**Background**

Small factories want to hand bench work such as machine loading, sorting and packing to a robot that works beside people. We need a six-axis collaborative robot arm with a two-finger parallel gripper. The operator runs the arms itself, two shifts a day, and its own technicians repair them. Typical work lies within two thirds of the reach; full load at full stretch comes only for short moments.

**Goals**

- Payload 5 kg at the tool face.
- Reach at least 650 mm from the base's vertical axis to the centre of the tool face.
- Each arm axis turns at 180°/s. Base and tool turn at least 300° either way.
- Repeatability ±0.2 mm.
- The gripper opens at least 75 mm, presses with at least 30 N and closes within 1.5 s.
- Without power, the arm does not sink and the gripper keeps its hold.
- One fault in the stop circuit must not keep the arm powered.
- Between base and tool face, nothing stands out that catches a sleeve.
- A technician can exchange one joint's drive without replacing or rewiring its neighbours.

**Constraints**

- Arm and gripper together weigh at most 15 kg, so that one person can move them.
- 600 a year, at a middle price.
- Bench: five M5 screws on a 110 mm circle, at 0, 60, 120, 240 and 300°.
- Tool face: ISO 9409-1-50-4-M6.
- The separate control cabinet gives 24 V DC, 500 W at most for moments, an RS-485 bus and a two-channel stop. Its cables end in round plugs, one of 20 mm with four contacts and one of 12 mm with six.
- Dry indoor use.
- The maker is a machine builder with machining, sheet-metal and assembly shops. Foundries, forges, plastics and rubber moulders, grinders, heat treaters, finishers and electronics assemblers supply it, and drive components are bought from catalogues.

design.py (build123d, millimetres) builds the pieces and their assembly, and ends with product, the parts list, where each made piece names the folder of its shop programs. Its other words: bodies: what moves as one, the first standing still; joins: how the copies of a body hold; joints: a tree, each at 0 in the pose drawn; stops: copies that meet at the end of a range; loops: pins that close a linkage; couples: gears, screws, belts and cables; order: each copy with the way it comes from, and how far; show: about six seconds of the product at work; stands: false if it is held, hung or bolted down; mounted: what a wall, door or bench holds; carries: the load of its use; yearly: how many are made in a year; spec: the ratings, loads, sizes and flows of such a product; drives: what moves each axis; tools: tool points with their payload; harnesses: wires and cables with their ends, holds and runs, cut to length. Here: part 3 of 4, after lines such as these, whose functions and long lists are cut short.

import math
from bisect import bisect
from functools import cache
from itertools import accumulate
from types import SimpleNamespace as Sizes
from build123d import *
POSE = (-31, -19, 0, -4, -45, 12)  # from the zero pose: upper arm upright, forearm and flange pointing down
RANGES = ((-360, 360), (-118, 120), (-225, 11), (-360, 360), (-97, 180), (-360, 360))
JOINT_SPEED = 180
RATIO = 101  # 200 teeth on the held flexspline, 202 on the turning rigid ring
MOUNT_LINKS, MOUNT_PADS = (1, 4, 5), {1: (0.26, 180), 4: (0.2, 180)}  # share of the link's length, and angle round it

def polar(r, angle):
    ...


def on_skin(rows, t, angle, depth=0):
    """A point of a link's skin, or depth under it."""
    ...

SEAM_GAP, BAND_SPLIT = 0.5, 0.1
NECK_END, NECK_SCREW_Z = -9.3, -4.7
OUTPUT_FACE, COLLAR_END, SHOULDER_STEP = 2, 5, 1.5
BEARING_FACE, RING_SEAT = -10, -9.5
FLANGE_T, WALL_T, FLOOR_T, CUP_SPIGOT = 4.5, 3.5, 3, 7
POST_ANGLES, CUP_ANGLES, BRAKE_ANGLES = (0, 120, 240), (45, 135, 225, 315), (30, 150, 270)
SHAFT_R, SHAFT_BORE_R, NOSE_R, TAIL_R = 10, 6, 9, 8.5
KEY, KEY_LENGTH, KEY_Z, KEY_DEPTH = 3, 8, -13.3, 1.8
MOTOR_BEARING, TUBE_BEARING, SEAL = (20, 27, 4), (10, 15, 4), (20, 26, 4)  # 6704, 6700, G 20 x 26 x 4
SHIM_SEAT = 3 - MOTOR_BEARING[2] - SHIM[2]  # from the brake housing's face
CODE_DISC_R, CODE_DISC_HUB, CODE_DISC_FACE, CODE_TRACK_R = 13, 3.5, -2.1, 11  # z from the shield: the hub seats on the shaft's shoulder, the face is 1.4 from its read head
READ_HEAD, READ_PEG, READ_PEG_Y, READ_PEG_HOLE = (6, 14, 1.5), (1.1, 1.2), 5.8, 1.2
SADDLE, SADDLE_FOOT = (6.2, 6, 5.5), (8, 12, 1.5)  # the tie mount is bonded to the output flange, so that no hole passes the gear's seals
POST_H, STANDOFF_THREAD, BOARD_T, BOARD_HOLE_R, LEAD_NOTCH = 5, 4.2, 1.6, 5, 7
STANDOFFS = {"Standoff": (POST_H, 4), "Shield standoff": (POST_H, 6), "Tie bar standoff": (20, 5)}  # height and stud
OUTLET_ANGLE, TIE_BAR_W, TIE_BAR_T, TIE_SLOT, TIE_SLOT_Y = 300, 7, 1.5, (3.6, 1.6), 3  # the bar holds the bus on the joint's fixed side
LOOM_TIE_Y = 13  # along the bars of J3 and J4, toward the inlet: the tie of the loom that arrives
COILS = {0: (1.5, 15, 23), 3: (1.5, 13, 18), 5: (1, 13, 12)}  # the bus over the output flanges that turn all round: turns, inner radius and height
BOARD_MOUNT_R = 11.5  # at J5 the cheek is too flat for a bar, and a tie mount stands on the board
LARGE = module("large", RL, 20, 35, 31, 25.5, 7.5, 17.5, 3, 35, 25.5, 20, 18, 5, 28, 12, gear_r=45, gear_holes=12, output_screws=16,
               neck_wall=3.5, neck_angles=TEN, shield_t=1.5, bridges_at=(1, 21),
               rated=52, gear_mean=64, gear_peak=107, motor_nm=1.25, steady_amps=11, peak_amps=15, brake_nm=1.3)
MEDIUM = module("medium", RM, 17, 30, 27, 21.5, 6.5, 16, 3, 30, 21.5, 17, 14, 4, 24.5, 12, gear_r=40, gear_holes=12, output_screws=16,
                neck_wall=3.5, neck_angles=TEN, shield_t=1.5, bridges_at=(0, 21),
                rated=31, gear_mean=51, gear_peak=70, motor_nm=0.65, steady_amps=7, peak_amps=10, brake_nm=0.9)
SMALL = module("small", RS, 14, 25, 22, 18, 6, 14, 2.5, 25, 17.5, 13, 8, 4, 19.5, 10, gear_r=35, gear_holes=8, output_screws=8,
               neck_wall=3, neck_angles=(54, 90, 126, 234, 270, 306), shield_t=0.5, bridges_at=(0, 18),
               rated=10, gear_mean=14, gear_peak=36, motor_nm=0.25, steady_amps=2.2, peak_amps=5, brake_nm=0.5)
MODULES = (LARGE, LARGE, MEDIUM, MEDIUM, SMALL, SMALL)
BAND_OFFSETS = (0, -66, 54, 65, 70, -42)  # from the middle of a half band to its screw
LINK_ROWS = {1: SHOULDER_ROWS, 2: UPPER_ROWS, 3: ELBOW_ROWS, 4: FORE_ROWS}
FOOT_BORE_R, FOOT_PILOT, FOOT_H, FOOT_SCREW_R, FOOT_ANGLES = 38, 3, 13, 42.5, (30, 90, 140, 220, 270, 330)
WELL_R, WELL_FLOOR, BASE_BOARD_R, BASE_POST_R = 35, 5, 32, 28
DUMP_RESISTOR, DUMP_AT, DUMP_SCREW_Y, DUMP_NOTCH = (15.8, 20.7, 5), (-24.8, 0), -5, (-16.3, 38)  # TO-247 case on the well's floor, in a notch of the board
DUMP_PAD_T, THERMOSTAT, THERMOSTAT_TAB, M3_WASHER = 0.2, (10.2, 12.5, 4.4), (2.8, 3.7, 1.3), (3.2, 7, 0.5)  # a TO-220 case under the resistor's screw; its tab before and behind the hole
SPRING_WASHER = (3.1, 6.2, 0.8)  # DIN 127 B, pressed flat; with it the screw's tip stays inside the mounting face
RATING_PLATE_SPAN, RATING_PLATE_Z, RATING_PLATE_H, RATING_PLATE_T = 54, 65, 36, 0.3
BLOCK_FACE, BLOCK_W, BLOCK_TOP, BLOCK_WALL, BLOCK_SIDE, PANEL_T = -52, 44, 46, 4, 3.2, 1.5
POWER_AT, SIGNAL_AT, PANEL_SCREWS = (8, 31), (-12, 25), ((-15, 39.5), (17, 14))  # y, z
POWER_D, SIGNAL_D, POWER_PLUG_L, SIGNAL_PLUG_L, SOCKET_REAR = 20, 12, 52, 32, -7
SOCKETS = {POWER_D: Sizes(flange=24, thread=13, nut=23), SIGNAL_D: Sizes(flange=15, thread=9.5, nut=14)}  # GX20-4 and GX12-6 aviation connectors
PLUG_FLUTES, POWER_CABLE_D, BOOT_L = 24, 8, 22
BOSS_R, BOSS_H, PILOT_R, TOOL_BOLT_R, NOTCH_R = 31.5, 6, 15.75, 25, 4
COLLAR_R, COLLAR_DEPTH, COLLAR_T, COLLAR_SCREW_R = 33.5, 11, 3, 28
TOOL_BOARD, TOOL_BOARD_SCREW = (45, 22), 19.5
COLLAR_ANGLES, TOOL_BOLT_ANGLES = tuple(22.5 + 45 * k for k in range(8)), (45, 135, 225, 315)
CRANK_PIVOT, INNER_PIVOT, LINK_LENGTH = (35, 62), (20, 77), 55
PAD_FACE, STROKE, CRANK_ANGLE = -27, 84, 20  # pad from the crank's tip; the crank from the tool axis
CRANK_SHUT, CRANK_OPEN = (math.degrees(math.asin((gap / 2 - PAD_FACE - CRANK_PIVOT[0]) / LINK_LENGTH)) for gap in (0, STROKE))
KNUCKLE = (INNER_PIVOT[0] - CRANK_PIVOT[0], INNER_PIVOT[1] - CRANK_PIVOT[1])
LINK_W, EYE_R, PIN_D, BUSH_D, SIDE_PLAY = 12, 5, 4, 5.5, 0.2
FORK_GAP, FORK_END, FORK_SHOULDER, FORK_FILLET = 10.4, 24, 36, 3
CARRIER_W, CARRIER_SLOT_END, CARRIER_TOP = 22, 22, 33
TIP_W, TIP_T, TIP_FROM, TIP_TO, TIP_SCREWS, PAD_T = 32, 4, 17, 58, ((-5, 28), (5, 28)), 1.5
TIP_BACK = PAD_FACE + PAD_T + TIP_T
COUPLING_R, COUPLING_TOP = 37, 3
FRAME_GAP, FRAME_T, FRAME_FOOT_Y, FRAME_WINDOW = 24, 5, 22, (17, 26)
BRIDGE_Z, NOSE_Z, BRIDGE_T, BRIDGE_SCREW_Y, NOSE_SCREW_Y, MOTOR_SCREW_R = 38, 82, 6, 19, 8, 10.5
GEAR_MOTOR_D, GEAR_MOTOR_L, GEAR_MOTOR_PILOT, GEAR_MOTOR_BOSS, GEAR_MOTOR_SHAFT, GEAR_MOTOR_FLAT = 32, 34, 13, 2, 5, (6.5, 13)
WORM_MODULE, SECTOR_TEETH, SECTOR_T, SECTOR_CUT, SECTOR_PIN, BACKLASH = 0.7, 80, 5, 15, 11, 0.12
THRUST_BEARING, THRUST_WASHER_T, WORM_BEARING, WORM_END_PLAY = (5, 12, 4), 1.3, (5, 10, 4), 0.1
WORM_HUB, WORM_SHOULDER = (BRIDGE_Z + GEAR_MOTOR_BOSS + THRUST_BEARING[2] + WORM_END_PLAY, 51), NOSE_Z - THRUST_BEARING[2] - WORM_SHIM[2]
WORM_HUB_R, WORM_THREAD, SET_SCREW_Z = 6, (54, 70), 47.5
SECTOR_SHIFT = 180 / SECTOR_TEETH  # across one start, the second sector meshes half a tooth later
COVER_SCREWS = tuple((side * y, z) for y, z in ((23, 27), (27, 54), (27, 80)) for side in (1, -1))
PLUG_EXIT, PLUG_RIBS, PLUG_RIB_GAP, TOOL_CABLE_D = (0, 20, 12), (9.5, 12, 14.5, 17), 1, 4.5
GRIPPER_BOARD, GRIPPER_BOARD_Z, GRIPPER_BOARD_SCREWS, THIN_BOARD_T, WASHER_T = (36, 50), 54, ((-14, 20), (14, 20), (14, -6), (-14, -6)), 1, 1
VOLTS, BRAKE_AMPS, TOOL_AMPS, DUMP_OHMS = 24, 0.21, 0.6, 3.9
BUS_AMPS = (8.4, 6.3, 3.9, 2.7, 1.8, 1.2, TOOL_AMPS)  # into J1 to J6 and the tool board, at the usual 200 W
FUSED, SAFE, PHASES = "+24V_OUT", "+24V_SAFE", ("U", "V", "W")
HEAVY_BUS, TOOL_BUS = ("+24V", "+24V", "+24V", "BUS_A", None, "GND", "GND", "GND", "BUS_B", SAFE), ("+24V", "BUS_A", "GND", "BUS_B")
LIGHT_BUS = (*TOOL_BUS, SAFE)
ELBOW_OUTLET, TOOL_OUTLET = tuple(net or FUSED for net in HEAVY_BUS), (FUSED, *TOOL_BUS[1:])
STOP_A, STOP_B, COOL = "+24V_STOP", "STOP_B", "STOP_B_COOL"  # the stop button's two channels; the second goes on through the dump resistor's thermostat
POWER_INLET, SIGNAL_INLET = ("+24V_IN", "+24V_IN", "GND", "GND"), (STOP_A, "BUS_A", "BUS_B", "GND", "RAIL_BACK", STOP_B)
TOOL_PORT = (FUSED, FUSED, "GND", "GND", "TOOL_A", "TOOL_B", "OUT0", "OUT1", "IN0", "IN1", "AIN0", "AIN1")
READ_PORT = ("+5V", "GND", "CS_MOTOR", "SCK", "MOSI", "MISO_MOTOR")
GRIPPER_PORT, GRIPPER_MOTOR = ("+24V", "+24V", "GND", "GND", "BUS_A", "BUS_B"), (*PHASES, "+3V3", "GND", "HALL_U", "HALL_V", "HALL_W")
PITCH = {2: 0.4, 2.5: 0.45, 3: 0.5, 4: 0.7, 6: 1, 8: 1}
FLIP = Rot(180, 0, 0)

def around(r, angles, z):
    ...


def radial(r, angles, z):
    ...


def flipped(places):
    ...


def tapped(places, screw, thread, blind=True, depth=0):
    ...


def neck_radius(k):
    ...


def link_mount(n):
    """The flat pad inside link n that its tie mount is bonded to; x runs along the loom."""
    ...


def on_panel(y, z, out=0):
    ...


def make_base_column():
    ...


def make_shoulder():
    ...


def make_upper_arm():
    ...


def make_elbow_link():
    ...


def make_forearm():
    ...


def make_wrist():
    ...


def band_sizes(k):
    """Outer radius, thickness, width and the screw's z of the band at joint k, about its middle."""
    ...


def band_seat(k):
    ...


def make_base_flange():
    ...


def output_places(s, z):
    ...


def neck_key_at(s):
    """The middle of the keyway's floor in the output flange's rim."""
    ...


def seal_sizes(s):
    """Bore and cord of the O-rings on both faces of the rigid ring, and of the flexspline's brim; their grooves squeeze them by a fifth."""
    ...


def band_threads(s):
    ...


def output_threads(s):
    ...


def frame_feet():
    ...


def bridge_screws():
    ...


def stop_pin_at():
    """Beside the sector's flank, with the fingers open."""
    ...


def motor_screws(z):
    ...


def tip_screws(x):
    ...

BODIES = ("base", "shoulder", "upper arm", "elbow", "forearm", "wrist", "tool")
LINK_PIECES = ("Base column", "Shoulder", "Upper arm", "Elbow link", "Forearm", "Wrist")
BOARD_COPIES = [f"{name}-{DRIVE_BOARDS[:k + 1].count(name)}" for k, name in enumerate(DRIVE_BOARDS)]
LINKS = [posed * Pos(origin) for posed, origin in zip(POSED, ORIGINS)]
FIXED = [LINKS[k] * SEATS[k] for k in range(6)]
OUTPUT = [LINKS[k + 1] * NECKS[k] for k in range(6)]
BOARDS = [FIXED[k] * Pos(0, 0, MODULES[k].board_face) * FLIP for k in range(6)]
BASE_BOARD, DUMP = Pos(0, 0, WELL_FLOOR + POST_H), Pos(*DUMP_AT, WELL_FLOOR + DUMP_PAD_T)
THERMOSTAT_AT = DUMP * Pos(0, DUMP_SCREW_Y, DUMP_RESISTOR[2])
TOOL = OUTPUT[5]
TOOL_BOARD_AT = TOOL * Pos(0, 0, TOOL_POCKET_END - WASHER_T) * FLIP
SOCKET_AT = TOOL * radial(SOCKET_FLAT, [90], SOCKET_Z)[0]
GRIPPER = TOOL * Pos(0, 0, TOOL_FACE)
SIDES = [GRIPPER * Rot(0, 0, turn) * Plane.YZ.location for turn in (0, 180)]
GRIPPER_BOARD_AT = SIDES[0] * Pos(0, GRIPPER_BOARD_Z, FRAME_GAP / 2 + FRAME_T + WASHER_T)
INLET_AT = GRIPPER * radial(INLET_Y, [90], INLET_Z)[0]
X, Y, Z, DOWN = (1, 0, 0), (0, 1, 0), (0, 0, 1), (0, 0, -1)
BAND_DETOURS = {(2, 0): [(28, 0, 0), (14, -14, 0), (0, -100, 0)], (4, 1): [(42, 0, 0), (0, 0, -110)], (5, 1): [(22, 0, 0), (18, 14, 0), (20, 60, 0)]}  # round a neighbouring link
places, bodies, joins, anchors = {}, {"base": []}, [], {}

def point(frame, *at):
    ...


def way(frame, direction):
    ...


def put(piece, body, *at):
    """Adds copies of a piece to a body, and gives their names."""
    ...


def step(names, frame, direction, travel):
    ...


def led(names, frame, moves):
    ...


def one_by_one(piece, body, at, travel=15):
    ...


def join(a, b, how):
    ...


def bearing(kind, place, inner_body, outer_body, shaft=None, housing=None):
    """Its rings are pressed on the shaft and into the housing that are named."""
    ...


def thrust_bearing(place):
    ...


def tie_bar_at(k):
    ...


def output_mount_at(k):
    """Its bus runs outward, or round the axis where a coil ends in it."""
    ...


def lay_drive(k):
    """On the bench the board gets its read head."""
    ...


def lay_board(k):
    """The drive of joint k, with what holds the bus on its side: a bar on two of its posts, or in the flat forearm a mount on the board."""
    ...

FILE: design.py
def lay_module(k):
    """Builds the module of joint k on the bench, and screws it into its seat."""
    s, at, out = MODULES[k], FIXED[k], OUTPUT[k]
    held, moved, spins, name = BODIES[k], BODIES[k + 1], f"J{k + 1} rotor", f"J{k + 1}"

    def along(z):
        return at * Pos(0, 0, z)
    housing, stator = put(f"Motor housing {s.name}", held, at), put(f"Stator {s.name}", held, at)
    cup, seal = put(f"Brake housing {s.name}", held, along(s.cup_face)), put("Shaft seal", held, along(s.housing_face + 3.5))
    shaft, rotor, cam = (put(f"{piece} {s.name}", spins, at) for piece in ("Motor shaft", "Rotor", "Wave generator"))
    sleeve, shield = put("Seal sleeve", spins, along(s.sleeve_seat)), put(f"Shield {s.name}", held, along(s.shield_rear))
    flange, tube, key = put(f"Output flange {s.name}", moved, out), put(f"Cable tube {s.name}", moved, out), put("Neck key", moved, out * neck_key_at(s))
    motor_ring, output_ring = put("Motor encoder ring", spins, along(s.shield_rear)), put("Output encoder ring", moved, along(s.shield_rear))
    mount = anchors["output", k] = put("Tie mount", moved, output_mount_at(k))
    pads = [] if s is SMALL else [put("Gap pad", held, BOARDS[k] * Pos(*s.bridges_at, -POST_H))]
    for a, b in ((stator, housing), (rotor, shaft), (sleeve, shaft), (cam, shaft), (tube, flange), (key, flange), (output_ring, tube), (mount, flange), *((pad, shield) for pad in pads)):
        join(a, b, "glue")
    for a, b in ((seal, housing), (motor_ring, shaft)):
        join(a, b, "press")
    brake = along(s.cup_face - FLOOR_T) * FLIP
    (_, ring_cord), (_, brim_cord) = seal_sizes(s)
    return [
        {"group": f"{name} shaft", "steps": [
            {"put": shaft}, step(rotor, at, DOWN, 50),
            step(bearing("Tube", along(s.shaft_front - TUBE_BEARING[2]), moved, spins, housing=shaft), at, Z, 10),
            step(bearing("Tube", along(s.shaft_rear), moved, spins, housing=shaft), at, DOWN, 10),
            step(bearing("Motor", along(s.front_bearing), spins, held, shaft), at, Z, 35),
            step(bearing("Motor", along(s.cup_face - 1), spins, held, shaft), at, DOWN, 25),
            step(sleeve, at, Z, 30)]},
        {"group": f"{name} end shield", "steps": [{"put": cup}, step(put("Bearing shim", held, along(s.cup_face + SHIM_SEAT)), at, Z, 10)]},
        {"group": f"{name} output", "steps": [{"put": flange}, step(tube, at, Z, 95), step(key, out * neck_key_at(s), Z, 10)]},
        lay_drive(k),
        {"group": f"{name} module", "steps": [
            {"put": housing},
            step(stator, at, DOWN, 45),
            step([f"@{name} shaft"], at, DOWN, 80),
            step([f"@{name} end shield"], at, DOWN, 30),
            *one_by_one("Brake housing screw", held, [at * p for p in radial(s.barrel_r - 0.05, CUP_ANGLES, s.cup_face - 3)]),
            step(seal, at, Z, 30),
            step(put("Key", spins, at * radial(NOSE_R - KEY_DEPTH, [0], KEY_Z)[0]), at, X, 45),
            step(put(f"Brim O-ring {s.name}", held, along(s.housing_face + 0.4 * brim_cord)), at, Z, 35),
            step(put(f"Flexspline {s.name}", held, at), at, Z, 35),
            step(put(f"Brim O-ring {s.name}", held, along(s.brim_face + 0.4 * brim_cord)), at, Z, 35),
            step(put(f"Roller bearing outer ring {s.name}", held, at) + put(f"Roller bearing inner ring {s.name}", moved, out), at, Z, 35),
            step(put("Gear screw", held, *(at * p for p in around(s.mount_r, s.housing_angles, s.screw_seat))), at, Z, 35),
            step(put(f"Ring O-ring {s.name}", moved, along(RING_SEAT + 0.4 * ring_cord)), at, Z, 15),
            step(put(f"Rigid ring {s.name}", moved, out), at, Z, 15),
            step(cam, at, Z, 25),  # last of the gear: greased, into the flexspline's toothed end, while the shaft is turned slowly
            step(put(f"Ring O-ring {s.name}", moved, along(s.ring_face - 0.4 * ring_cord)), at, Z, 10),
            step([f"@{name} output"], at, Z, 95),
            step(put("Gear screw", moved, *(out * p for p in output_places(s, OUTPUT_FACE))), at, Z, 25),
            step(mount, at, Z, 15),
            step(put(f"Brake {s.name}", held, brake) + put(f"Brake disc {s.name}", spins, brake), at, DOWN, 25),
            step(put("Brake screw", held, *(at * p for p in flipped(around(s.brake_screw_r, BRAKE_ANGLES, s.cup_face - FLOOR_T - 7)))), at, DOWN, 25),
            step(shield, at, DOWN, 10),
            step(put("Standoff" if s is SMALL else "Shield standoff", held, *(at * p for p in flipped(around(s.post_r, POST_ANGLES, s.shield_rear)))), at, DOWN, 15),
            step(motor_ring, at, DOWN, 15), step(output_ring, at, DOWN, 10),
            *(step(pad, at, DOWN, 10) for pad in pads),
            *lay_board(k)]},
        step([f"@{name} module"], at, Z, 125),
        step(put("Mounting screw", held, *(at * p for p in around(s.mount_r, s.mount_angles, s.screw_seat))), at, Z, 50)]


def lay_neck(k, link):
    """Slides a link over the key onto the output of joint k up to its shoulder, and screws its neck."""
    s, body = MODULES[k], BODIES[k + 1]
    screws = [OUTPUT[k] * p for p in radial(neck_radius(k) - 0.05, s.neck_angles, NECK_SCREW_Z)]
    moves = [(0, 0, 25), (-90, 0, 0)] if k == 4 else [(0, 0, 10)]
    return [step(link, OUTPUT[k], Z, (20, 150, 130, 20, 130, 20)[k]), *(led(put("Neck screw", body, at), at, moves) for at in screws)]


def lay_link(n):
    """On the bench a short link gets its tie mount, through its neck."""
    link = put(LINK_PIECES[n], BODIES[n], LINKS[n])
    if n not in MOUNT_LINKS:
        return lay_neck(n - 1, link)
    at = LINKS[n] * link_mount(n)
    mount = anchors["link", n] = put("Tie mount", BODIES[n], at)
    join(mount, link, "glue")
    mouth = OUTPUT[n - 1] * FLIP
    inside = (mouth.inverse() * at * Pos(0, 0, 8)).position
    path = [way(at, (0, 0, 8)), way(mouth, (-inside.X, -inside.Y, 8)), way(mouth, (0, 0, 20 - inside.Z))]
    return [{"group": BODIES[n], "steps": [{"put": link}, {"put": mount, "path": path}]}, *lay_neck(n - 1, [f"@{BODIES[n]}"])]


def lay_band(k):
    width = band_sizes(k)[2]
    middle = Pos(0, 0, -width / 2 - SEAM_GAP * (k != 4))
    if k == 4:
        body, halves = BODIES[5], [OUTPUT[k] * middle * turn * Rot(0, 0, 90) for turn in (Location(), FLIP)]
    else:
        body, halves = BODIES[k], [FIXED[k] * middle * Rot(0, 0, turn - BAND_OFFSETS[k]) for turn in (0, 180)]
    ways = [BAND_DETOURS.get((k, n), [(60, 0, 0)]) for n in (0, 1)]
    return [*(led(put(f"Band J{k + 1}", body, half), half, moves) for half, moves in zip(halves, ways)),
            *one_by_one("Band screw", body, [half * band_seat(k) for half in halves], 10)]


def lay_base():
    """The column gets its panel first. The foot is held just under it while the inlets are plugged in, and comes off the same way."""
    washer = THERMOSTAT_AT * Pos(0, 0, THERMOSTAT_TAB[2])
    spring_washer = washer * Pos(0, 0, M3_WASHER[2])
    floor, back = LINKS[0], (-1, 0, 0)
    sockets = [("Power", on_panel(*POWER_AT)), ("Signal", on_panel(*SIGNAL_AT))]
    plate = put("Rating plate", "base", Pos(0, 0, RATING_PLATE_Z) * Rot(0, 0, 180))
    join(plate, ["Base column-1"], "glue")
    return [
        {"group": "panel", "steps": [
            {"put": put("Connector panel", "base", Plane.YZ.offset(BLOCK_FACE - PANEL_T).location)},
            *(step(put(f"{kind} socket", "base", at), floor, X, 15) for kind, at in sockets),
            *(step(put(f"{kind} socket nut", "base", at * Pos(0, 0, PANEL_T)), floor, back, 15) for kind, at in sockets)]},
        {"group": "foot", "steps": [
            {"put": put("Base flange", "base", floor)},
            step(put("Resistor pad", "base", Pos(*DUMP_AT, WELL_FLOOR)), floor, Z, 15),
            step(put("Dump resistor", "base", DUMP), floor, Z, 15),
            step(put("Thermostat", "base", THERMOSTAT_AT), floor, Z, 15),
            step(put("Resistor washer", "base", washer), floor, Z, 15),
            step(put("Resistor lock washer", "base", spring_washer), floor, Z, 15),
            step(put("Resistor screw", "base", spring_washer * Pos(0, 0, SPRING_WASHER[2])), floor, Z, 20),
            step(put("Standoff", "base", *around(BASE_POST_R, POST_ANGLES, WELL_FLOOR)), floor, Z, 15),
            step(put("Base board", "base", BASE_BOARD), floor, Z, 15),
            step(put("Button screw", "base", *(BASE_BOARD * p for p in around(BASE_POST_R, POST_ANGLES, BOARD_T))), floor, Z, 25)]},
        {"group": "pedestal", "steps": [
            {"put": put("Base column", "base", floor)},
            step(plate, floor, back, 10),
            step(["@panel"], floor, back, 25),
            step(put("Button screw", "base", *(on_panel(*p, PANEL_T) for p in PANEL_SCREWS)), floor, back, 20),
            step(["@foot"], floor, DOWN, 45),
            step(put("Foot screw", "base", *flipped(around(FOOT_SCREW_R, FOOT_ANGLES, 0))), floor, DOWN, 20)]},
        {"put": ["@pedestal"]}]


def lay_plugs():
    power = on_panel(*POWER_AT)
    plug = put("Power plug", "base", power) + put("Power plug boot", "base", power * Pos(0, 0, POWER_PLUG_L))
    return [step(plug, power, Z, 15), *one_by_one("Signal plug", "base", [on_panel(*SIGNAL_AT)])]

def lay_tool_flange():
    board_screws = around(TOOL_BOARD_SCREW, (0, 180), 0)
    return [{"group": "tool flange", "steps": [
        {"put": put("Tool flange", "tool", TOOL)},
        *one_by_one("Tool socket", "tool", [SOCKET_AT]),
        step(put("Board washer", "tool", *(TOOL_BOARD_AT * p * FLIP for p in board_screws)), TOOL, DOWN, 30),
        step(put("Tool board", "tool", TOOL_BOARD_AT), TOOL, DOWN, 30),
        step(put("Small screw", "tool", *(TOOL_BOARD_AT * p * Pos(0, 0, THIN_BOARD_T) for p in board_screws)), TOOL, DOWN, 30),
        step(put("Tool collar", "tool", TOOL), TOOL, DOWN, 15),
        step(put("Collar screw", "tool", *(TOOL * p for p in flipped(around(COLLAR_SCREW_R, COLLAR_ANGLES, COLLAR_DEPTH - COLLAR_T)))), TOOL, DOWN, 30)]},
        *lay_neck(5, ["@tool flange"])]


def finger_frames(side):
    """The crank, the inner link and the carrier of one finger."""
    crank, inner = (side * Pos(*pivot) * Rot(0, 0, -CRANK_ANGLE) for pivot in (CRANK_PIVOT, INNER_PIVOT))
    return crank, inner, crank * Pos(0, LINK_LENGTH) * Rot(0, 0, CRANK_ANGLE)


def lay_gripper():
    g, front, inner_face, outer_face = GRIPPER, SIDES[0], FRAME_GAP / 2, FRAME_GAP / 2 + FRAME_T
    plates = [put("Frame plate", "tool", side * Pos(0, 0, inner_face)) for side in SIDES]
    motor, worm = put("Gripper motor", "tool", g * Pos(0, 0, BRIDGE_Z)), put("Worm", "worm", g)
    spindle, nose = put("Gripper motor shaft", "worm", g * Pos(0, 0, BRIDGE_Z)), put("Nose bridge", "tool", g * Pos(0, 0, NOSE_Z))
    groups, pins, fingers, tips = [], [[], []], [], []
    for n, (hand, side) in enumerate(zip(("left", "right"), SIDES)):
        crank_at, inner_at, carrier_at = finger_frames(side)
        crank_body, inner_body, finger = f"{hand} crank", f"{hand} inner link", f"{hand} finger"
        crank, sector = put("Crank", crank_body, crank_at), put(("Sector", "Offset sector")[n], crank_body, side * Pos(*CRANK_PIVOT) * Rot(0, 0, -n * SECTOR_SHIFT))
        dowel = put("Sector pin", crank_body, crank_at * Pos(0, SECTOR_PIN, -LINK_W / 2))
        link, carrier = put("Inner link", inner_body, inner_at), put("Finger carrier", finger, carrier_at)
        crank_bushes = put("Long bush", crank_body, *(crank_at * Pos(0, y, -LINK_W / 2) for y in (0, LINK_LENGTH)))
        tongue_bush = put("Long bush", inner_body, inner_at * Pos(0, LINK_LENGTH, -LINK_W / 2))
        fork_bushes = put("Short bush", inner_body, *(inner_at * turn * Pos(0, 0, FORK_GAP / 2 + 0.3) for turn in (Location(), FLIP)))
        axle = put("Crank pin", "tool", crank_at * Pos(0, 0, -16)) + put("Stop pin", "tool", side * Pos(stop_pin_at()) * Pos(0, 0, -16))
        stubs = put("Stub pin", "tool", *(inner_at * turn * Pos(0, 0, outer_face - 12) for turn in (Location(), FLIP)[::1 - 2 * n]))
        knuckles = put("Knuckle pin", finger, *(carrier_at * Pos(x, y, -CARRIER_W / 2) for x, y in ((0, 0), KNUCKLE)))
        spacers = put("Crank spacer", "tool", *(crank_at * turn * Pos(0, 0, LINK_W / 2 + SIDE_PLAY) for turn in (Location(), FLIP)[::1 - 2 * n]))
        tip_at = carrier_at * Pos(TIP_BACK, (TIP_FROM + TIP_TO) / 2) * Rot(0, -90, 0)
        tip, pad = put("Fingertip", finger, tip_at), put("Pad", finger, tip_at * Pos(0, 0, TIP_T))
        for pressed, into in ((dowel + crank_bushes, crank), (tongue_bush + fork_bushes, link), (knuckles, carrier), (axle + stubs[:1], plates[0]), (axle + stubs[1:], plates[1])):
            for name in pressed:
                join([name], into, "press")
        join(pad, tip, "glue")
        groups += [{"group": crank_body, "steps": [{"put": crank}, step(sector, side, (-1, 0, 0), 20), step(crank_bushes + dowel, side, Z, 15)]},
                   {"group": inner_body, "steps": [{"put": link}, step(tongue_bush + fork_bushes[:1], side, Z, 20), step(fork_bushes[1:], side, DOWN, 10)]}]
        pins[0] += stubs[:1]
        pins[1] += axle + stubs[1:]
        fingers.append((spacers, crank_body, inner_body, side))
        tips += [step(carrier, side, Y, 40), step(knuckles, side, Z, 25), step(tip, side, (-1, 0, 0), 10), step(pad, side, (-1, 0, 0), 10),
                 step(put("Frame screw", finger, *(carrier_at * p for p in tip_screws(TIP_BACK + 7))), side, X, 20)]
    coupling, dowel = put("Coupling", "tool", g), put("Coupling dowel", "tool", g * Pos(0, TOOL_BOLT_R, COUPLING_TOP - 8))
    join(dowel, coupling, "press")
    plugs = one_by_one("Tool plug", "tool", [SOCKET_AT, INLET_AT], 10)
    for plug, socket in zip(plugs, ("Tool socket-1", "Gripper socket-1")):
        join(plug["put"], [socket], "press")  # keyed push-fit contacts that a hand pulls apart
    board_screws = [GRIPPER_BOARD_AT * Pos(*p) for p in GRIPPER_BOARD_SCREWS]
    return [
        *groups,
        {"group": "front plate", "steps": [{"put": plates[0]}, step(pins[0], front, DOWN, 15)]},
        {"group": "back plate", "steps": [{"put": plates[1]}, step(pins[1], front, Z, 15), step([f[0][1] for f in fingers], front, Z, 35)]},
        {"group": "nose", "steps": [{"put": nose}, step(bearing("Worm", g * Pos(0, 0, NOSE_Z + BRIDGE_T - WORM_BEARING[2]), "worm", "tool", housing=nose), g, Z, 10)]},
        {"group": "gripper", "steps": [
            {"put": motor + spindle},
            step(put("Motor bridge", "tool", g * Pos(0, 0, BRIDGE_Z)), g, Z, 15),
            step(put("Frame screw", "tool", *(g * p for p in motor_screws(BRIDGE_Z + BRIDGE_T))), g, Z, 20),
            step(thrust_bearing(g * Pos(0, 0, BRIDGE_Z + GEAR_MOTOR_BOSS)), g, Z, 15),
            step(worm, g, Z, 15),
            *one_by_one("Set screw", "worm", [g * radial(GEAR_MOTOR_SHAFT / 2 + 3.5, [0], SET_SCREW_Z)[0]]),
            step(put("Worm shim", "worm", g * Pos(0, 0, WORM_SHOULDER)), g, Z, 15),
            step(thrust_bearing(g * Pos(0, 0, NOSE_Z) * FLIP), g, Z, 15),
            step(["@nose"], g, Z, 10),
            *(step([f"@{body}"], side, direction, 45) for _, crank, link, side in fingers for body, direction in ((crank, X), (link, Y))),
            step(["@back plate"], front, DOWN, 40),
            step([f[0][0] for f in fingers], front, Z, 15),
            step(["@front plate"], front, Z, 20),
            *(step(put("Frame screw", "tool", *(side * Pos(x, y, outer_face) for x, y in bridge_screws())), side, Z, 15) for side in SIDES),
            step(coupling, g, DOWN, 10), step(dowel, g, DOWN, 15),
            step(put("Neck screw", "tool", *(g * p for p in frame_feet())), g, DOWN, 20),
            step(put("Board washer", "tool", *(p * FLIP for p in board_screws)), front, Z, 25),
            step(put("Gripper board", "tool", GRIPPER_BOARD_AT), front, Z, 25),
            step(put("Small screw", "tool", *(p * Pos(0, 0, THIN_BOARD_T) for p in board_screws)), front, Z, 25),
            *tips,
            step(put("Back cover", "tool", SIDES[1]), front, DOWN, 40),
            step(put("Gripper socket", "tool", INLET_AT), front, Z, 45),
            step(put("Front cover", "tool", front), front, Z, 40),
            *(step(put("Small screw", "tool", *(side * Pos(x, y, outer_face + 1.5) for x, y in COVER_SCREWS)), side, Z, 25) for side in SIDES)]},
        step(["@gripper"], g, Z, 15),
        step(put("Coupling screw", "tool", *(g * p for p in around(BOSS_R, (0, 180), COUPLING_TOP))), g, Z, 125),
        *plugs]


order = lay_base()
for joint in range(6):
    order += lay_module(joint)
    order += lay_link(joint + 1) if joint < 5 else lay_tool_flange()
    order += lay_band(joint)
order += lay_gripper() + lay_plugs()


# ================================================================ wiring
# Rails: 24 V from the control box, 8.4 A as a rule and 20.8 A for moments. It enters by the power socket (two 10 A pins a pole), passes the base board's slow 12 A fuse and chains to J4
#   on three wires and contacts a pole (15 A). J4's board feeds the wrist through a 5 A fuse, J6's the tool board through 2 A, and that the tool through 1.5 A.
#   Stop: the control box's button opens two channels, each on a pin of its own of the signal socket. Each opens one of two switches in series in the main rail, on the
#   base board, so either takes the supply from all drives and the gripper. Channel A also is the stop rail (1.3 A, a 2 A fuse and a diode), which alone feeds the brake
#   coils and enables the gate drivers. Before each start the box closes one channel at a time and reads the main rail back: it stays dead unless a switch or a wire is shorted.
#   What a sinking arm gives back, the base board's chopper burns in the dump resistor from 27.6 V on (195 W, for the second that a joint's travel lasts).
#   If it stays on, its own 3 A fuse opens (6.2 A and more); if it only runs too often, a thermostat on the resistor opens channel B at 75 C.
#   5 V and 3.3 V on each drive, and 3.3 V on the tool and gripper boards, from step-down converters.
# Motors J1 to J6: three half bridges on the joint's drive board, by the motor's leads and plug, which bear the peak (15 A at J1 and J2, 10 A at J3 and J4, 5 A at J5 and J6).
#   Each drive measures its rail and its temperature, and limits the winding's heat by current and time.
# Brakes J1 to J6: a low-side switch on the same board, by the brake's leads, 0.21 A; a Zener diode lets the coil's current die quickly.
# Encoders J1 to J6: under the board a read head with six leads faces the motor's code disc, and a chip lies beside the output's magnet. Whole turns are counted and stored.
# Gripper motor and its Hall sensors: the gripper board's bridge and controller, by the motor's leads; fed by the tool cable.
# Bus: RS-485 from the signal socket through every drive to the tool board, 120 ohms at each end; a second port serves the gripper.
COLOURS = {"+24V": "red", "+24V_IN": "red", FUSED: "red", SAFE: "yellow", "GND": "black", "+3V3": "orange", "+24V_DUMP": "red", "DUMP": "blue",
           STOP_A: "yellow", STOP_B: "orange", COOL: "orange", "RAIL_BACK": "violet", "+5V": "red", "CS_MOTOR": "yellow", "SCK": "blue", "MOSI": "green", "MISO_MOTOR": "white",
           "BUS_A": "white", "BUS_B": "green", "TOOL_A": "white", "TOOL_B": "green",
           "U": "yellow", "V": "blue", "W": "brown", "BRAKE": "grey", "HALL_U": "violet", "HALL_V": "grey", "HALL_W": "pink",
           "OUT0": "yellow", "OUT1": "blue", "IN0": "brown", "IN1": "grey", "AIN0": "violet", "AIN1": "pink"}
BUS_GAUGES, MOTOR_GAUGES = (20, 20, 20, 20, 20, 20, 24), (16, 16, 18, 18, 24, 22)
# Through a joint the fine-stranded PTFE wires lie loose, with no sleeve, so that each twists by itself; they are tied untwisted at the middle of the range.
# With the coils, that is 1030, 750, 810, 1200 and 1280 degrees a metre at J1 to J5, where AWG20 is given 1330, and 1760 at J6, where AWG24 is given 1800.
JOINT_RUNS = ((16, 350, 110), (16, 159, 31), (15, 145, 28), (15, 300, 95), (15, 108, 41), (13, 205, 75))  # from the drive to its tie, through the joint to the tie on the output, and on to the plug
LINK_RUNS = ((170,), (65, 140), (410, 28), (230, 27), (115, 170), (95, 125))  # before and behind the tie, with slack to lift the link off and to draw the next module out
MOTOR_LEADS, BRAKE_LEADS, READ_LEADS = (55, 55, 85, 85, 50, 75), (40, 40, 39, 39, 16, 36), (30, 30, 22, 22, 13, 13)
BUNDLE_RADII = (2.3, 2.3, 2.3, 1.5, 1.5, 1.1)
PARTINGS = (((-31, 2, 36), Y, Z), ((58, 0, 18), (-1, 0, 0), Y), ((52, 0, 16), (-1, 0, 0), Y), ((-27, 0, 26), Y, Z), ((2, 19, 22), X, Z))  # the plug pair over each output flange, its way and its row
OUTLETS = (HEAVY_BUS,) * 3 + (ELBOW_OUTLET,) * 2 + (LIGHT_BUS, TOOL_OUTLET)  # of the base board and the six drives
INLETS = (HEAVY_BUS,) * 4 + (LIGHT_BUS,) * 2 + (TOOL_BUS,)  # of the six drives and the tool board


def points(frame, *spots):
    return [point(frame, *spot) for spot in spots]


def wires(nets, start, end, kind, amps):
    return [[net, f"{start}.{pin}", f"{end}.{pin}", f"{kind} {COLOURS[net]}", amps if "24V" in net or net in ("GND", "BRAKE", "DUMP", *PHASES) else 0.05] for pin, net in enumerate(nets, 1)]


def tie(anchor, frame, height):
    return {"tie": anchors[anchor][0], "at": point(frame, 0, 0, height), "along": way(frame, X)}


def coil(k):
    """Like a clock spring: the bus rises along the axis, and winds out and down to its tie."""
    turns, inner, top = COILS[k]
    outer, foot, count = MODULES[k].saddle_r, OUTPUT_FACE + SADDLE[2] + BUNDLE_RADII[k], round(8 * turns)
    rise = [(*polar(share * inner, -360 * turns - lag), height * top) for share, lag, height in ((0.05, 90, 0.35), (0.3, 80, 0.75), (0.7, 45, 0.97))]
    return rise + [(*polar(outer + (inner - outer) * n / count, -45 * n), foot + (top - foot) * n / count) for n in range(count, 0, -1)]


def through_joint(k):
    """From the tie behind the drive down into the cable tube and out to the tie on the output; and from there to the plug."""
    rear = [(3, 7)] if k == 4 else [(4, 23), (0, 15)]
    front = [(0, 0, 0), *coil(k)] if k in COILS else [(-1, 0, 0), (3, 0, 7.5)]
    tail = ([(24, 20, 10), (12, 36, 17), (-8, 37, 29), (-25, 27, 35)], [], [], [(21, 18, 9), (10, 32, 13), (-8, 32, 21), (-22, 23, 25)], [(23, 5, 12), (21, 16, 19)],
            [(17, 14, 7), (10, 24, 6.5)])[k]
    return (points(BOARDS[k], *((*polar(r, OUTLET_ANGLE), z) for r, z in rear), (0, 0, 0)) + points(OUTPUT[k], (0, 0, MODULES[k].board_face / 2), *front),
            points(OUTPUT[k], *tail))


def along_link(n):
    """The way through the hollow of link n: up to its tie, and on from there to the drive in its far end."""
    def middle(*shares):
        return points(LINKS[n], *((on_skin(LINK_ROWS[n], t, 0) + on_skin(LINK_ROWS[n], t, 180)) / 2 for t in shares))
    if n == 0:
        return [[13, -14, 40], [0, -20, 50], [-20, -5, 52], [-15, 18, 45], [10, 15, 36]], []
    if n == 1:
        return points(OUTPUT[0], (-27, -22, 33), (-10, -32, 35)), points(BOARDS[1], (-22, -14, 32), (-3, -5, 37), (-18, 14, 31), (-2, 29, 28), (14, 20, 31))
    if n == 2:
        return points(OUTPUT[1], (100, 12, 20), (130, 22, 10), (135, 0, -20)) + middle(0.48, 0.58, 0.68) + points(BOARDS[2], (45, -30, 45), (34, -28, 30)), points(BOARDS[2], (15, 5, 29))
    if n == 3:
        return points(OUTPUT[2], (95, 10, 16), (125, 18, 14), (132, -8, 6), (105, -10, -2)) + points(BOARDS[3], (-5, -26, 27), (14, -24, 27)), points(BOARDS[3], (15, 5, 28))
    if n == 4:
        return points(OUTPUT[3], (-18, -24, 26), (4, -26, 26), (14, -8, 25)), middle(0.45, 0.58) + points(BOARDS[4], (48, 17, 6), (34, 19, 5))
    return points(OUTPUT[4], (-24, 8, 25), (-14, -8, 36)), points(LINKS[5], (36, 34, -12), (28, 18, -10), (28, 16, 10), (46, 14, 24), (66, 14, 30))


def bus_wires(n, source):
    """The bus toward drive n, or toward the tool board; those beyond the heavy bus take their supply from the fused pin."""
    lines = []
    for net in dict.fromkeys(filter(None, INLETS[n])):
        fed = FUSED if net == "+24V" and FUSED in source and INLETS[n] is not HEAVY_BUS else net
        pairs = list(zip(*([pin for pin, name in enumerate(bus, 1) if name == wanted] for bus, wanted in ((source, fed), (INLETS[n], net)))))
        gauge, amps = (26, 0.05) if net.startswith("BUS") else (24, (6 - n) * BRAKE_AMPS) if net == SAFE else (BUS_GAUGES[n], BUS_AMPS[n] / len(pairs))
        lines += [[net if fed == net else f"{fed}>{net}", f"out.{a}", f"in.{b}", f"AWG{gauge} PTFE flex {COLOURS[net]}", round(amps, 2)] for a, b in pairs]
    return lines


def parting(k, side):
    at, out, row = PARTINGS[k]
    return {"by": "Micro-Fit 2x5" if INLETS[k + 1] is HEAVY_BUS else "Nano-Fit 5", "body": BODIES[k + 1],
            "at": point(OUTPUT[k], *at), "out": way(OUTPUT[k], Vector(out) * side), "row": way(OUTPUT[k], row)}


def joint_bus(k):
    """Belongs to the module, and ends in a plug, so that a joint is changed by itself. It is tied on both sides of the joint, so that no crimp feels the twist."""
    (first, twisting, onward), (through, tail), r = JOINT_RUNS[k], through_joint(k), BUNDLE_RADII[k]
    plug = parting(k, 1) | {"mates": f"{LINK_PIECES[k + 1]} bus.out"} if k < 5 else {"board": "Tool board-1", "ref": "J1"}
    behind = (BOARDS[k] * around(BOARD_MOUNT_R, [OUTLET_ANGLE], BOARD_T)[0], SADDLE[2] + r) if k == 4 else (tie_bar_at(k), TIE_BAR_T + r)
    return {"name": f"J{k + 1} bus", "after": anchors["screw", k][0], "wires": bus_wires(k + 1, OUTLETS[k + 1]),
            "ends": {"out": {"board": BOARD_COPIES[k], "ref": "J2", "keyed": "label OUT"}, "in": plug | {"fitted_in_place": True}},
            "holds": {"fixed": tie(("fixed", k), *behind), "turning": tie(("output", k), output_mount_at(k), SADDLE[2] + r)},
            "runs": [["out", first, "fixed"], ["fixed", twisting, *through, "turning"], ["turning", onward, *tail, "in"]]}


def link_bus(n):
    """Belongs to the link, and lies in a braided sleeve against its cast walls. In a long link it is tied to the next module's bar while that is still outside its seat."""
    (before, behind), (first, *rest), r = along_link(n), LINK_RUNS[n], BUNDLE_RADII[n - 1] + 0.4
    link = f"@{BODIES[n]}" if n in MOUNT_LINKS else f"{LINK_PIECES[n]}-1"
    start = parting(n - 1, -1) | {"mates": f"J{n} bus.in", "after": link} if n else {"board": "Base board-1", "ref": "J3"}
    to_tie, from_tie = ["out", first, *before], ["tie", *rest, *behind, "in"]
    if n in MOUNT_LINKS:
        after, holds = anchors["link", n][0], {"tie": tie(("link", n), LINKS[n] * link_mount(n), SADDLE[2] + r)}
        runs = [{"via": to_tie + from_tie, "cover": "braid"}]
    elif n:
        after, holds = link, {"tie": tie(("fixed", n), tie_bar_at(n) * Pos(0, LOOM_TIE_Y), TIE_BAR_T + r)}
        runs = [{"via": [*to_tie, "tie"], "cover": "braid"}, from_tie]
    else:
        after, holds, runs = "Base board-1", {}, [{"via": [*to_tie, "in"], "cover": "braid"}]
    return {"name": f"{LINK_PIECES[n]} bus", "after": after, "wires": bus_wires(n, INLETS[n]), "holds": holds, "runs": runs,
            "ends": {"out": start, "in": {"board": BOARD_COPIES[n], "ref": "J1", "keyed": "label IN"}}}


def joint_leads(k):
    """The leads of motor and brake, through the notch in the module's rim; the low plug at J5 takes two wires a phase."""
    s, at, n, contacts = MODULES[k], FIXED[k], k % 2 + 1, 1 + (k == 4)
    motor = ([(-22, 0, 2), (-21, 7, 6.5), (-15, 15, 6)] if k == 4 else [(-32, 0, 1), (-32, 6, 8), (-29, 15, 7)] if s is LARGE
             else [(-s.lead_r, 0, 3), (3 - s.lead_r, 4, 18), (-9, s.bridges_at[1] - 3, 26)])
    brake = [(-17.7, 0, 1)] if k == 4 else [(1.7 - s.brake_r, 0, 5), (3 - s.brake_r, -6, 16)]
    for name, copy, start, pitch, ref, length, route, lines in (
            ("motor", f"Stator {s.name}-{n}", (-s.lead_r, 0, s.stack_rear - s.winding), 2.1 / contacts, "J3", MOTOR_LEADS[k], motor,
             wires(sorted(PHASES * contacts), "unit", "drive", f"AWG{MOTOR_GAUGES[k]} PTFE", round(s.steady_amps / contacts, 1))),
            ("brake", f"Brake {s.name}-{n}", (1.7 - s.brake_r, 0, s.cup_face - FLOOR_T - s.brake_t), 1.2, "J4", BRAKE_LEADS[k], brake,
             wires((SAFE, "BRAKE"), "unit", "drive", "AWG26 PTFE", BRAKE_AMPS))):
        yield {"name": f"J{k + 1} {name}", "after": f"@J{k + 1} drive", "wires": lines, "runs": [["unit", length, *points(BOARDS[k], *route), "drive"]],
               "ends": {"unit": {"on": copy, "by": "lead", "at": point(at, *start), "out": way(at, DOWN), "row": way(at, Y), "pitch": pitch},
                        "drive": {"board": BOARD_COPIES[k], "ref": ref, "fitted_in_place": name == "motor"}}}


def read_head_leads(k):
    """Round the inner end of the board's notch, to the socket on its other side."""
    at, edge, z = BOARDS[k], LEAD_NOTCH / 2 - MODULES[k].brake_r, -READ_HEAD[2] / 2
    return {"name": f"J{k + 1} read head", "after": f"Read head-{k + 1}", "wires": wires(READ_PORT, "unit", "drive", "AWG32 PTFE", 0.05),
            "runs": [["unit", READ_LEADS[k], point(at, edge - 2.5, 1.8, 1), "drive"]],
            "ends": {"unit": {"on": f"Read head-{k + 1}", "by": "lead", "at": point(at, -CODE_TRACK_R - READ_HEAD[0] / 2, 0, z), "out": way(at, (-1, 0, 0)), "row": way(at, Y), "pitch": 0.7},
                     "drive": {"board": BOARD_COPIES[k], "ref": "J5"}}}


def socket_rear(copy, at, by, contacts):
    return {"on": copy, "by": by, "at": point(at, 0, 0, SOCKET_REAR), "out": way(at, DOWN), "pins": {str(pin): point(at, *xy, SOCKET_REAR) for pin, xy in enumerate(contacts, 1)}}


def inlet(kind, at, ref, nets, wire, amps, inside, plug, plug_length, cable, d, outside):
    """A panel socket's wires to the base board, and the start of its cable to the control box."""
    cups = [polar(d / 2 - 0.5, 45 + 360 * k / len(nets)) for k in range(len(nets))]
    return [{"name": f"{kind} inlet", "after": f"{kind} socket nut-1", "runs": [["socket", *inside, "board"]], "wires": wires(nets, "socket", "board", wire, amps),
             "ends": {"socket": socket_rear(f"{kind} socket-1", at, "solder", cups), "board": {"board": "Base board-1", "ref": ref}}},
            {"name": f"{kind} cable", "runs": [["plug", *outside[:-1], "box"]], "cables": [{"kind": cable, "d": d, "from": "plug", "to": "box", "amps": amps}],
             "ends": {"plug": {"on": f"{kind} socket-1", "drawn": f"{kind} plug-1", "by": plug, "at": point(at, 0, 0, plug_length), "out": way(at, Z)},
                      "box": {"by": "open", "at": outside[-1], "out": [0.6, -0.7, 0.3]}}}]


def dump_leads():
    """Those of the resistor, and of the thermostat on its back."""
    for copy, start, pitch, ref, lines, route in (
            ("Dump resistor", point(DUMP, 0, DUMP_RESISTOR[1] / 2, 3), 5, "J4", wires(("+24V_DUMP", "DUMP"), "unit", "board", "AWG18 PTFE", 2),
             (80, [-23, 18, 12], [-16, 20, 17], [-3, 20, 19], [12, 20, 25], [21, 15, 35])),
            ("Thermostat", point(THERMOSTAT_AT, 0, THERMOSTAT_TAB[1] + THERMOSTAT[1], 2.5), 5, "J5", wires((STOP_B, COOL), "unit", "board", "AWG26 PTFE", 0.05),
             (45, [-24, 16, 17], [-18, 23, 26], [-10, 27, 28]))):
        yield {"name": copy, "after": "Base board-1", "wires": lines, "runs": [["unit", *route, "board"]],
               "ends": {"unit": {"on": f"{copy}-1", "by": "lead", "at": start, "out": way(DUMP, Y), "row": way(DUMP, X), "pitch": pitch}, "board": {"board": "Base board-1", "ref": ref}}}


def tool_harnesses():
    contacts = [polar(2.1, 40 * k) for k in range(9)] + [polar(0.8, 120 * k) for k in range(3)]
    return [
        {"name": "Tool port", "after": "Tool board-1", "runs": [["socket", 25, "board"]], "wires": wires(TOOL_PORT, "socket", "board", "AWG28 PTFE", TOOL_AMPS / 2),
         "ends": {"socket": socket_rear("Tool socket-1", SOCKET_AT, "lead", contacts), "board": {"board": "Tool board-1", "ref": "J2", "fitted_in_place": True}}},
        {"name": "Tool cable", "runs": [["wrist", 112, *points(GRIPPER, (-38, 55, -15), (-53, 55, -9), (-62, 54, 7), (-52, 54, 24), (-38, 54, 31)), "gripper"]],
         "cables": [{"kind": "6x0.14 cable, twisted pairs", "d": TOOL_CABLE_D, "from": "wrist", "to": "gripper", "amps": TOOL_AMPS / 2}],
         "ends": {end: {"on": socket, "drawn": plug, "by": "M8 12", "at": point(at, *PLUG_EXIT), "out": way(at, Y)}
                  for end, socket, plug, at in (("wrist", "Tool socket-1", "Tool plug-1", SOCKET_AT), ("gripper", "Gripper socket-1", "Tool plug-2", INLET_AT))}},
        {"name": "Gripper port", "after": "Gripper socket-1", "wires": wires(GRIPPER_PORT, "socket", "board", "AWG28 PTFE", TOOL_AMPS / 2),
         "runs": [["socket", 62, *points(GRIPPER, (1, 29.5, 28), (5, 23, 17), (11, 14.5, 12), (17, 13, 12), (21, 10, 17)), "board"]],
         "ends": {"socket": socket_rear("Gripper socket-1", INLET_AT, "lead", contacts[:len(GRIPPER_PORT)]), "board": {"board": "Gripper board-1", "ref": "J1"}}},
        {"name": "Gripper motor", "after": "Gripper board-1", "runs": [["motor", 23, point(GRIPPER, 21, -4, 16), "board"]], "wires": wires(GRIPPER_MOTOR, "motor", "board", "AWG28 PTFE", 0.5),
         "ends": {"motor": {"on": "Gripper motor-1", "by": "lead", "at": point(GRIPPER, GEAR_MOTOR_D / 2, 0, 9), "out": way(GRIPPER, X), "row": way(GRIPPER, Y), "pitch": 0.9},
                  "board": {"board": "Gripper board-1", "ref": "J2"}}}]


harnesses = [
    *inlet("Power", on_panel(*POWER_AT), "J1", POWER_INLET, "AWG16 PTFE", BUS_AMPS[0] / 2, (90, [-32, 13, 30], [-24, 24, 34], [-10, 27, 38], [-5, 17, 41]),
           "M17 4", POWER_PLUG_L, "4x1.5 cable", POWER_CABLE_D, (101, [-128, *POWER_AT], [-157, 13, 28], [-187, 44, 12])),
    *inlet("Signal", on_panel(*SIGNAL_AT), "J2", SIGNAL_INLET, "AWG24 PTFE", round(6 * BRAKE_AMPS, 1), (90, [-32, -15, 24], [-22, -28, 24], [-8, -29, 28], [-5, -19, 33]),
           "M12 6", SIGNAL_PLUG_L, "6x0.25 screened cable", 5, (95, [-122, -8, 22], [-160, 25, 7])),
    *dump_leads(), *map(read_head_leads, range(6)), *map(joint_bus, range(6)), *map(link_bus, range(6)), *(lead for k in range(6) for lead in joint_leads(k)), *tool_harnesses()]


# ================================================================ bill of materials
CAST, BAR, STRONG, SHEET = "aluminium A356", "aluminium 6061-T6", "aluminium 7075-T6", "aluminium 5052-H32"
WHITE, SATIN, BLACK, GREEN = "gloss white paint", "satin aluminium", "black anodised", "green plastic"
pieces = {name: {"folder": name.lower().replace(" ", "_"), "material": material, "finish": finish} for name, material, finish in (
    ("Base column", CAST, WHITE),
    ("Shoulder", CAST, WHITE),
    ("Upper arm", CAST, WHITE),
    ("Elbow link", CAST, WHITE),
    ("Forearm", CAST, WHITE),
    ("Wrist", CAST, WHITE),
    ("Base flange", BAR, SATIN),
    ("Connector panel", SHEET, SATIN),
    ("Rating plate", SHEET, BLACK),
    ("Base board", "FR4", GREEN),
    ("Band J1", SHEET, SATIN),
    ("Band J2", SHEET, SATIN),
    ("Band J3", SHEET, SATIN),
    ("Band J4", SHEET, SATIN),
    ("Band J5", SHEET, SATIN),
    ("Band J6", SHEET, SATIN),
    ("Motor housing large", BAR, "aluminium"),
    ("Motor housing medium", BAR, "aluminium"),
    ("Motor housing small", BAR, "aluminium"),
    ("Brake housing large", BAR, "aluminium"),
    ("Brake housing medium", BAR, "aluminium"),
    ("Brake housing small", BAR, "aluminium"),
    ("Motor shaft large", STRONG, "aluminium"),
    ("Motor shaft medium", STRONG, "aluminium"),
    ("Motor shaft small", STRONG, "aluminium"),
    ("Seal sleeve", "bearing steel 100Cr6", "bright steel"),
    ("Output flange large", STRONG, "aluminium"),
    ("Output flange medium", STRONG, "aluminium"),
    ("Output flange small", STRONG, "aluminium"),
    ("Cable tube large", BAR, "aluminium"),
    ("Cable tube medium", BAR, "aluminium"),
    ("Cable tube small", BAR, "aluminium"),
    ("Shield large", "galvanised steel DX51D", "zinc steel"),
    ("Shield medium", "galvanised steel DX51D", "zinc steel"),
    ("Shield small", "galvanised steel DX51D", "zinc steel"),
    ("Tie bar large", SHEET, "aluminium"),
    ("Tie bar medium", SHEET, "aluminium"),
    ("Tie bar small", SHEET, "aluminium"),
    ("Drive board large", "FR4", GREEN),
    ("Drive board medium", "FR4", GREEN),
    ("Drive board small", "FR4", GREEN),
    ("Drive board flat", "FR4", GREEN),
    ("Tool collar", BAR, "aluminium"),
    ("Tool flange", BAR, SATIN),
    ("Tool board", "FR4", GREEN),
    ("Coupling", BAR, BLACK),
    ("Frame plate", BAR, BLACK),
    ("Motor bridge", BAR, BLACK),
    ("Nose bridge", BAR, BLACK),
    ("Crank", BAR, BLACK),
    ("Inner link", BAR, BLACK),
    ("Finger carrier", BAR, BLACK),
    ("Fingertip", BAR, BLACK),
    ("Worm", "steel C45", "steel"),
    ("Sector", "phosphor bronze", "bronze"),
    ("Offset sector", "phosphor bronze", "bronze"),
    ("Pad", "rubber NBR", "#8d9296 rubber"),
    ("Front cover", "ABS", "white plastic"),
    ("Back cover", "ABS", "white plastic"),
    ("Gripper board", "FR4", GREEN),
    ("Neck key", "steel C45", "steel"),
)}


def bought(name, material, finish, grams, threads=None):
    return {"bought": name, "material": material, "finish": finish, "grams": grams, **({"threads": threads} if threads else {})}


def female(holes):
    return [{"male": False, "d": h.tap, "pitch": PITCH[h.tap], "from": point(h.place, 0, 0, 0), "to": point(h.place, 0, 0, -h.thread)} for h in holes]


def on_axis(male, d, pitch, start, end):
    return [{"male": male, "d": d, "pitch": pitch, "from": [0, 0, start], "to": [0, 0, end]}]


for size, grams in ((LARGE, (84, 92, 98, 265, 231, 245, 103)), (MEDIUM, (71, 60, 60, 210, 158, 170, 54)), (SMALL, (51, 38, 36, 168, 93, 83, 28))):
    gear = f"strain wave reducer, hollow hat component set {size.size}, high torque, 100 to 1, {size.rated} N m at 2000 rpm, {size.gear_mean} N m mean, {size.gear_peak} N m peak"
    # The bearing is the one sold for this gear size, with ground pilots on both rings; it is ordered with two radial threads for the band and a seal groove.
    rollers = f"sealed crossed roller bearing with mounting holes {2 * size.flex_r + 1:g} x {2 * size.gear_r:g} x {size.bearing_w:g}"
    torque_motor = f"frameless torque motor {2 * size.stator_r} x {size.stack}, bore {2 * size.rotor_r}, {size.motor_nm} N m continuous, 24 V"
    pieces |= {
        f"Flexspline {size.name}": bought(gear, "alloy steel", "bright steel", grams[0]),
        f"Rigid ring {size.name}": bought(gear, "ductile iron", "grey steel", grams[1]),
        f"Wave generator {size.name}": bought(gear, "bearing steel", "bright steel", grams[2]),
        f"Roller bearing outer ring {size.name}": bought(rollers, "bearing steel", "bright steel", grams[3], female(band_threads(size))),
        f"Roller bearing inner ring {size.name}": bought(rollers, "bearing steel", "bright steel", grams[4], female(output_threads(size))),
        f"Stator {size.name}": bought(torque_motor, "laminated silicon steel and copper", "copper", grams[5]),
        f"Rotor {size.name}": bought(torque_motor, "steel ring with neodymium magnets", "nickel", grams[6]),
        **{f"{where} O-ring {size.name}": {"bought": f"ORING {bore_d:g}x{cord:g}"} for where, (bore_d, cord) in zip(("Ring", "Brim"), seal_sizes(size))}}
for size, grams in ((LARGE, (150, 8)), (MEDIUM, (110, 6)), (SMALL, (52, 3))):
    holding_brake = f"spring-applied brake {size.brake_nm} N m, 24 V 5 W, hollow, {2 * size.brake_r:g} x {size.brake_t}"
    pieces |= {f"Brake {size.name}": bought(holding_brake, "steel", "blackened steel", grams[0]), f"Brake disc {size.name}": bought(holding_brake, "friction lining", "brown plastic", grams[1])}
for kind, name, grams in (("Motor", "ball bearing 6704 2RS C3 20 x 27 x 4", 3), ("Tube", "ball bearing 6700 2RS 10 x 15 x 4", 1), ("Worm", "ball bearing MR105 ZZ 5 x 10 x 4", 0.6)):
    pieces |= {f"{kind} bearing {race} ring": bought(name, "bearing steel", "bright steel", grams) for race in ("inner", "outer")}
for washer, grams in (("housing", 0.9), ("shaft", 1.2)):
    pieces[f"Thrust bearing {washer} washer"] = bought("thrust ball bearing F5-12M 5 x 12 x 4", "bearing steel", "bright steel", grams)
for kind, d, poles, amps, grams in (("Power", POWER_D, len(POWER_INLET), 10, (19, 2.4, 41)), ("Signal", SIGNAL_D, len(SIGNAL_INLET), 3, (6, 1, 12))):
    pieces |= {f"{kind} socket": bought(f"aviation connector, {d} mm panel socket, {poles} pins, {amps} A", "zinc alloy, nickel plated", "nickel", grams[0], on_axis(True, d, 1, 0, SOCKETS[d].thread)),
               f"{kind} socket nut": bought(f"panel nut M{d} x 1", "brass, nickel plated", "nickel", grams[1], on_axis(False, d, 1, 0, 2)),
               f"{kind} plug": bought(f"aviation plug {d} mm, {poles} contacts, {amps} A", "zinc alloy, nickel plated", "chrome", grams[2], on_axis(False, d, 1, 4.5, SOCKETS[d].thread))}
GEAR_MOTOR = "brushless planetary gear motor 32 mm with Hall sensors, 24 V 15 W, 600 rpm, 0.24 N m"
pieces |= {
    "Shaft seal": bought("rotary shaft seal G 20 x 26 x 4, nbr", "rubber NBR", "black rubber", 2),
    "Motor encoder ring": bought("reflective optical encoder disc 26, absolute, on a slit push-on hub, bore 17", "PBT-GF30", "black plastic", 1.5),

    "Read head": bought("reflective optical encoder read head for absolute disc 26, 5 V, SPI at 3.3 V, with six leads", "LCP", "black plastic", 0.4),
    "Output encoder ring": bought("two-pole encoder magnet ring 15, bore 10.1, for bonding", "neodymium bonded in epoxy", "dark grey plastic", 2),
    "Gap pad": bought("thermal gap pad 16 x 12 x 5, soft silicone, 6 W/m K, one side adhesive", "silicone", "grey rubber", 3),
    "Dump resistor": bought(f"power resistor {DUMP_OHMS} ohms, 150 W on a heat sink, TO-247, with leads", "ceramic", "black plastic", 4),
    "Resistor pad": bought("thermal pad for TO-247, graphite foil 0.2", "graphite", "dark grey plastic", 0.1),
    "Resistor lock washer": bought("spring lock washer M3, DIN 127 B, 3.1 x 6.2 x 0.8", "zinc steel", "zinc steel", 0.1),
    "Thermostat": bought("bimetal thermostat TO-220, opens at 75 C, 0.5 A at 48 V, with leads", "copper and PPS", "black plastic", 2),
    "Power plug boot": bought(pieces["Power plug"]["bought"], "rubber NBR", "black rubber", 2),
    "Tie mount": bought("bond-on cable tie mount 12 x 8, ABS", "ABS", "white plastic", 0.3),
    "Bearing shim": bought("shim ring 24.6 x 26.8 x 0.3 for ball bearing 6704, steel", "steel", "bright steel", 0.2),
    "Worm shim": bought("shim ring 5 x 10 x 0.5, steel, DIN 988", "steel", "steel", 0.2),
    "Key": bought("parallel key DIN6885 A 3 x 3 x 8, steel C45", "steel C45", "steel", 0.5),
    **{name: bought(f"male-female hexagon standoff M2.5 x {height} + {stud}, 4.5 across flats, brass", "brass", "brass", round(0.14 * height, 1),
                    on_axis(True, 2.5, 0.45, 0, -stud) + on_axis(False, 2.5, 0.45, height, height - STANDOFF_THREAD)) for name, (height, stud) in STANDOFFS.items()},
    "Tool socket": bought("circular connector M8, 12 pins, panel socket, front mount, 30 V, 1 A", "brass, nickel plated", "nickel", 3, on_axis(True, 8, 1, 0, -7)),
    "Tool plug": bought("moulded circular cable plug, angled, 12 pins, push fit, 30 V, 1 A", "polyurethane", "black plastic", 6),
    "Gripper socket": bought("circular connector M8, 12 pins, grooved panel socket with leads, 30 V, 1 A", "PA6", "black plastic", 2),
    "Gripper motor": bought(GEAR_MOTOR, "steel", "grey steel", 120, female(tapped(motor_screws(0), 3, 5))),
    "Gripper motor shaft": bought(GEAR_MOTOR, "steel", "bright steel", 3),
    "Long bush": bought("wrapped composite bush 4 x 5.5 x 12", "steel, bronze and PTFE", "bronze", 1),
    "Short bush": bought("wrapped composite bush 4 x 5.5 x 6", "steel, bronze and PTFE", "bronze", 0.5),
    "Crank spacer": bought("spacer sleeve 4.2 x 7 x 5.8, nylon", "PA6", "black plastic", 0.2),
    "Board washer": bought("nylon spacer washer M2, 1 thick", "PA6", "white plastic", 0.02),
    "Button screw": {"bought": "ISO7380 M2.5x5", "finish": "bright steel"},
    "Band screw": {"bought": "ISO10642 M2x5", "finish": "bright steel"},
    "Coupling screw": {"bought": "ISO7380 M6x16", "finish": "bright steel"},
    **{name: {"bought": standard} for name, standard in (
        ("Sector pin", "ISO2338 3x12"), ("Stop pin", "ISO2338 3x32"), ("Crank pin", "ISO2338 4x32"), ("Stub pin", "ISO2338 4x12"), ("Knuckle pin", "ISO2338 4x22"), ("Coupling dowel", "ISO2338 6x8"),
        ("Gear screw", "ISO4762 M3x16"), ("Mounting screw", "ISO4762 M3x25"), ("Brake screw", "ISO4762 M2x10"), ("Small screw", "ISO4762 M2x6"),
        ("Collar screw", "ISO4762 M2.5x8"), ("Resistor screw", "ISO4762 M3x12"), ("Resistor washer", "ISO7089 M3"), ("Neck screw", "ISO10642 M3x8"), ("Frame screw", "ISO10642 M3x10"),
        ("Brake housing screw", "ISO10642 M2.5x6"), ("Foot screw", "ISO10642 M4x16"), ("Set screw", "ISO4026 M3x4"))}}


# ================================================================ motion
def hinge(name, on, moves, frame, axis=Z, **more):
    return {"name": name, "type": "hinge", "on": on, "moves": moves, "at": point(frame, 0, 0, 0), "axis": way(frame, axis), **more}


def arm_to(*angles):
    return {f"J{k + 1}": angle - POSE[k] for k, angle in enumerate(angles)}


# Rated is the gear's torque for its life at a steady 2000 rpm, peak what the drive's current limit gives. The gears' life goes by the mean over a cycle, which the
# controller keeps within 64, 51 and 14 N m. At full stretch with 5 kg, gripper included, J2 carries 69 N m and J3 36; with 5 kg besides the gripper, 75 and 39.
# After the gear's losses their motors give 101 and 52 N m without end, and their brakes hold 131 and 91 N m before the gear's own friction.
joints, couples, drives, loops = [], [], [], []
for joint, size in enumerate(MODULES):
    axis, n = f"J{joint + 1}", joint % 2 + 1
    joints += [hinge(axis, BODIES[joint], BODIES[joint + 1], FIXED[joint], range=[end - POSE[joint] for end in RANGES[joint]]),
               hinge(f"{axis} rotor", BODIES[joint], f"{axis} rotor", FIXED[joint])]
    couples.append({"follows": f"{axis} rotor", "drive": axis, "ratio": RATIO, "between": [f"Wave generator {size.name}-{n}", f"Rigid ring {size.name}-{n}"], "unit": True})
    drives.append({"joint": axis, "by": [f"Stator {size.name}-{n}", f"Rotor {size.name}-{n}"], "rated": size.rated, "peak": size.peak, "speed": JOINT_SPEED, "brake": True})
GRIP = [round(CRANK_SHUT - CRANK_ANGLE + 0.05, 1), round(CRANK_OPEN - CRANK_ANGLE, 1)]
for hand, side in zip(("left", "right"), SIDES):
    crank_at, inner_at, carrier_at = finger_frames(side)
    joints += [hinge(f"{hand} crank", "tool", f"{hand} crank", crank_at, DOWN, range=GRIP), hinge(f"{hand} inner link", "tool", f"{hand} inner link", inner_at, DOWN),
               hinge(f"{hand} finger", f"{hand} crank", f"{hand} finger", carrier_at)]
    loops.append({"between": [f"{hand} finger", f"{hand} inner link"], "at": point(carrier_at, *KNUCKLE, 0), "axis": way(side, Z)})
joints.append(hinge("worm", "tool", "worm", GRIPPER))
couples += [{"follows": "worm", "drive": "left crank", "ratio": -SECTOR_TEETH, "between": ["Worm-1", "Sector-1"]},
            {"follows": "right crank", "drive": "worm", "ratio": -1 / SECTOR_TEETH, "between": ["Offset sector-1", "Worm-1"]}]
# 0.24 N m x 80 x 0.22 (at a friction of 0.17) gives 4.2 N m on the two cranks, 38 N at each pad; the worm holds it without a brake.
drives.append({"joint": "left crank", "by": ["Gripper motor-1", "Gripper motor shaft-1"], "rated": 3.6, "peak": 5, "speed": 45, "brake": False})
stops = [{"joint": "left crank", "at": GRIP[1], "between": ["Sector-1", "Stop pin-1"]}]


def copies(piece, name):
    return [place * piece for place in places[name]]


if __name__ == "__main__":
    assembly = Compound(children=[
        *copies(make_base_column(), "Base column"),  # Base column
        *copies(make_shoulder(), "Shoulder"),  # Shoulder
        *copies(make_upper_arm(), "Upper arm"),  # Upper arm
        *copies(make_elbow_link(), "Elbow link"),  # Elbow link
        *copies(make_forearm(), "Forearm"),  # Forearm
        *copies(make_wrist(), "Wrist"),  # Wrist
        *copies(make_base_flange(), "Base flange"),  # Base flange
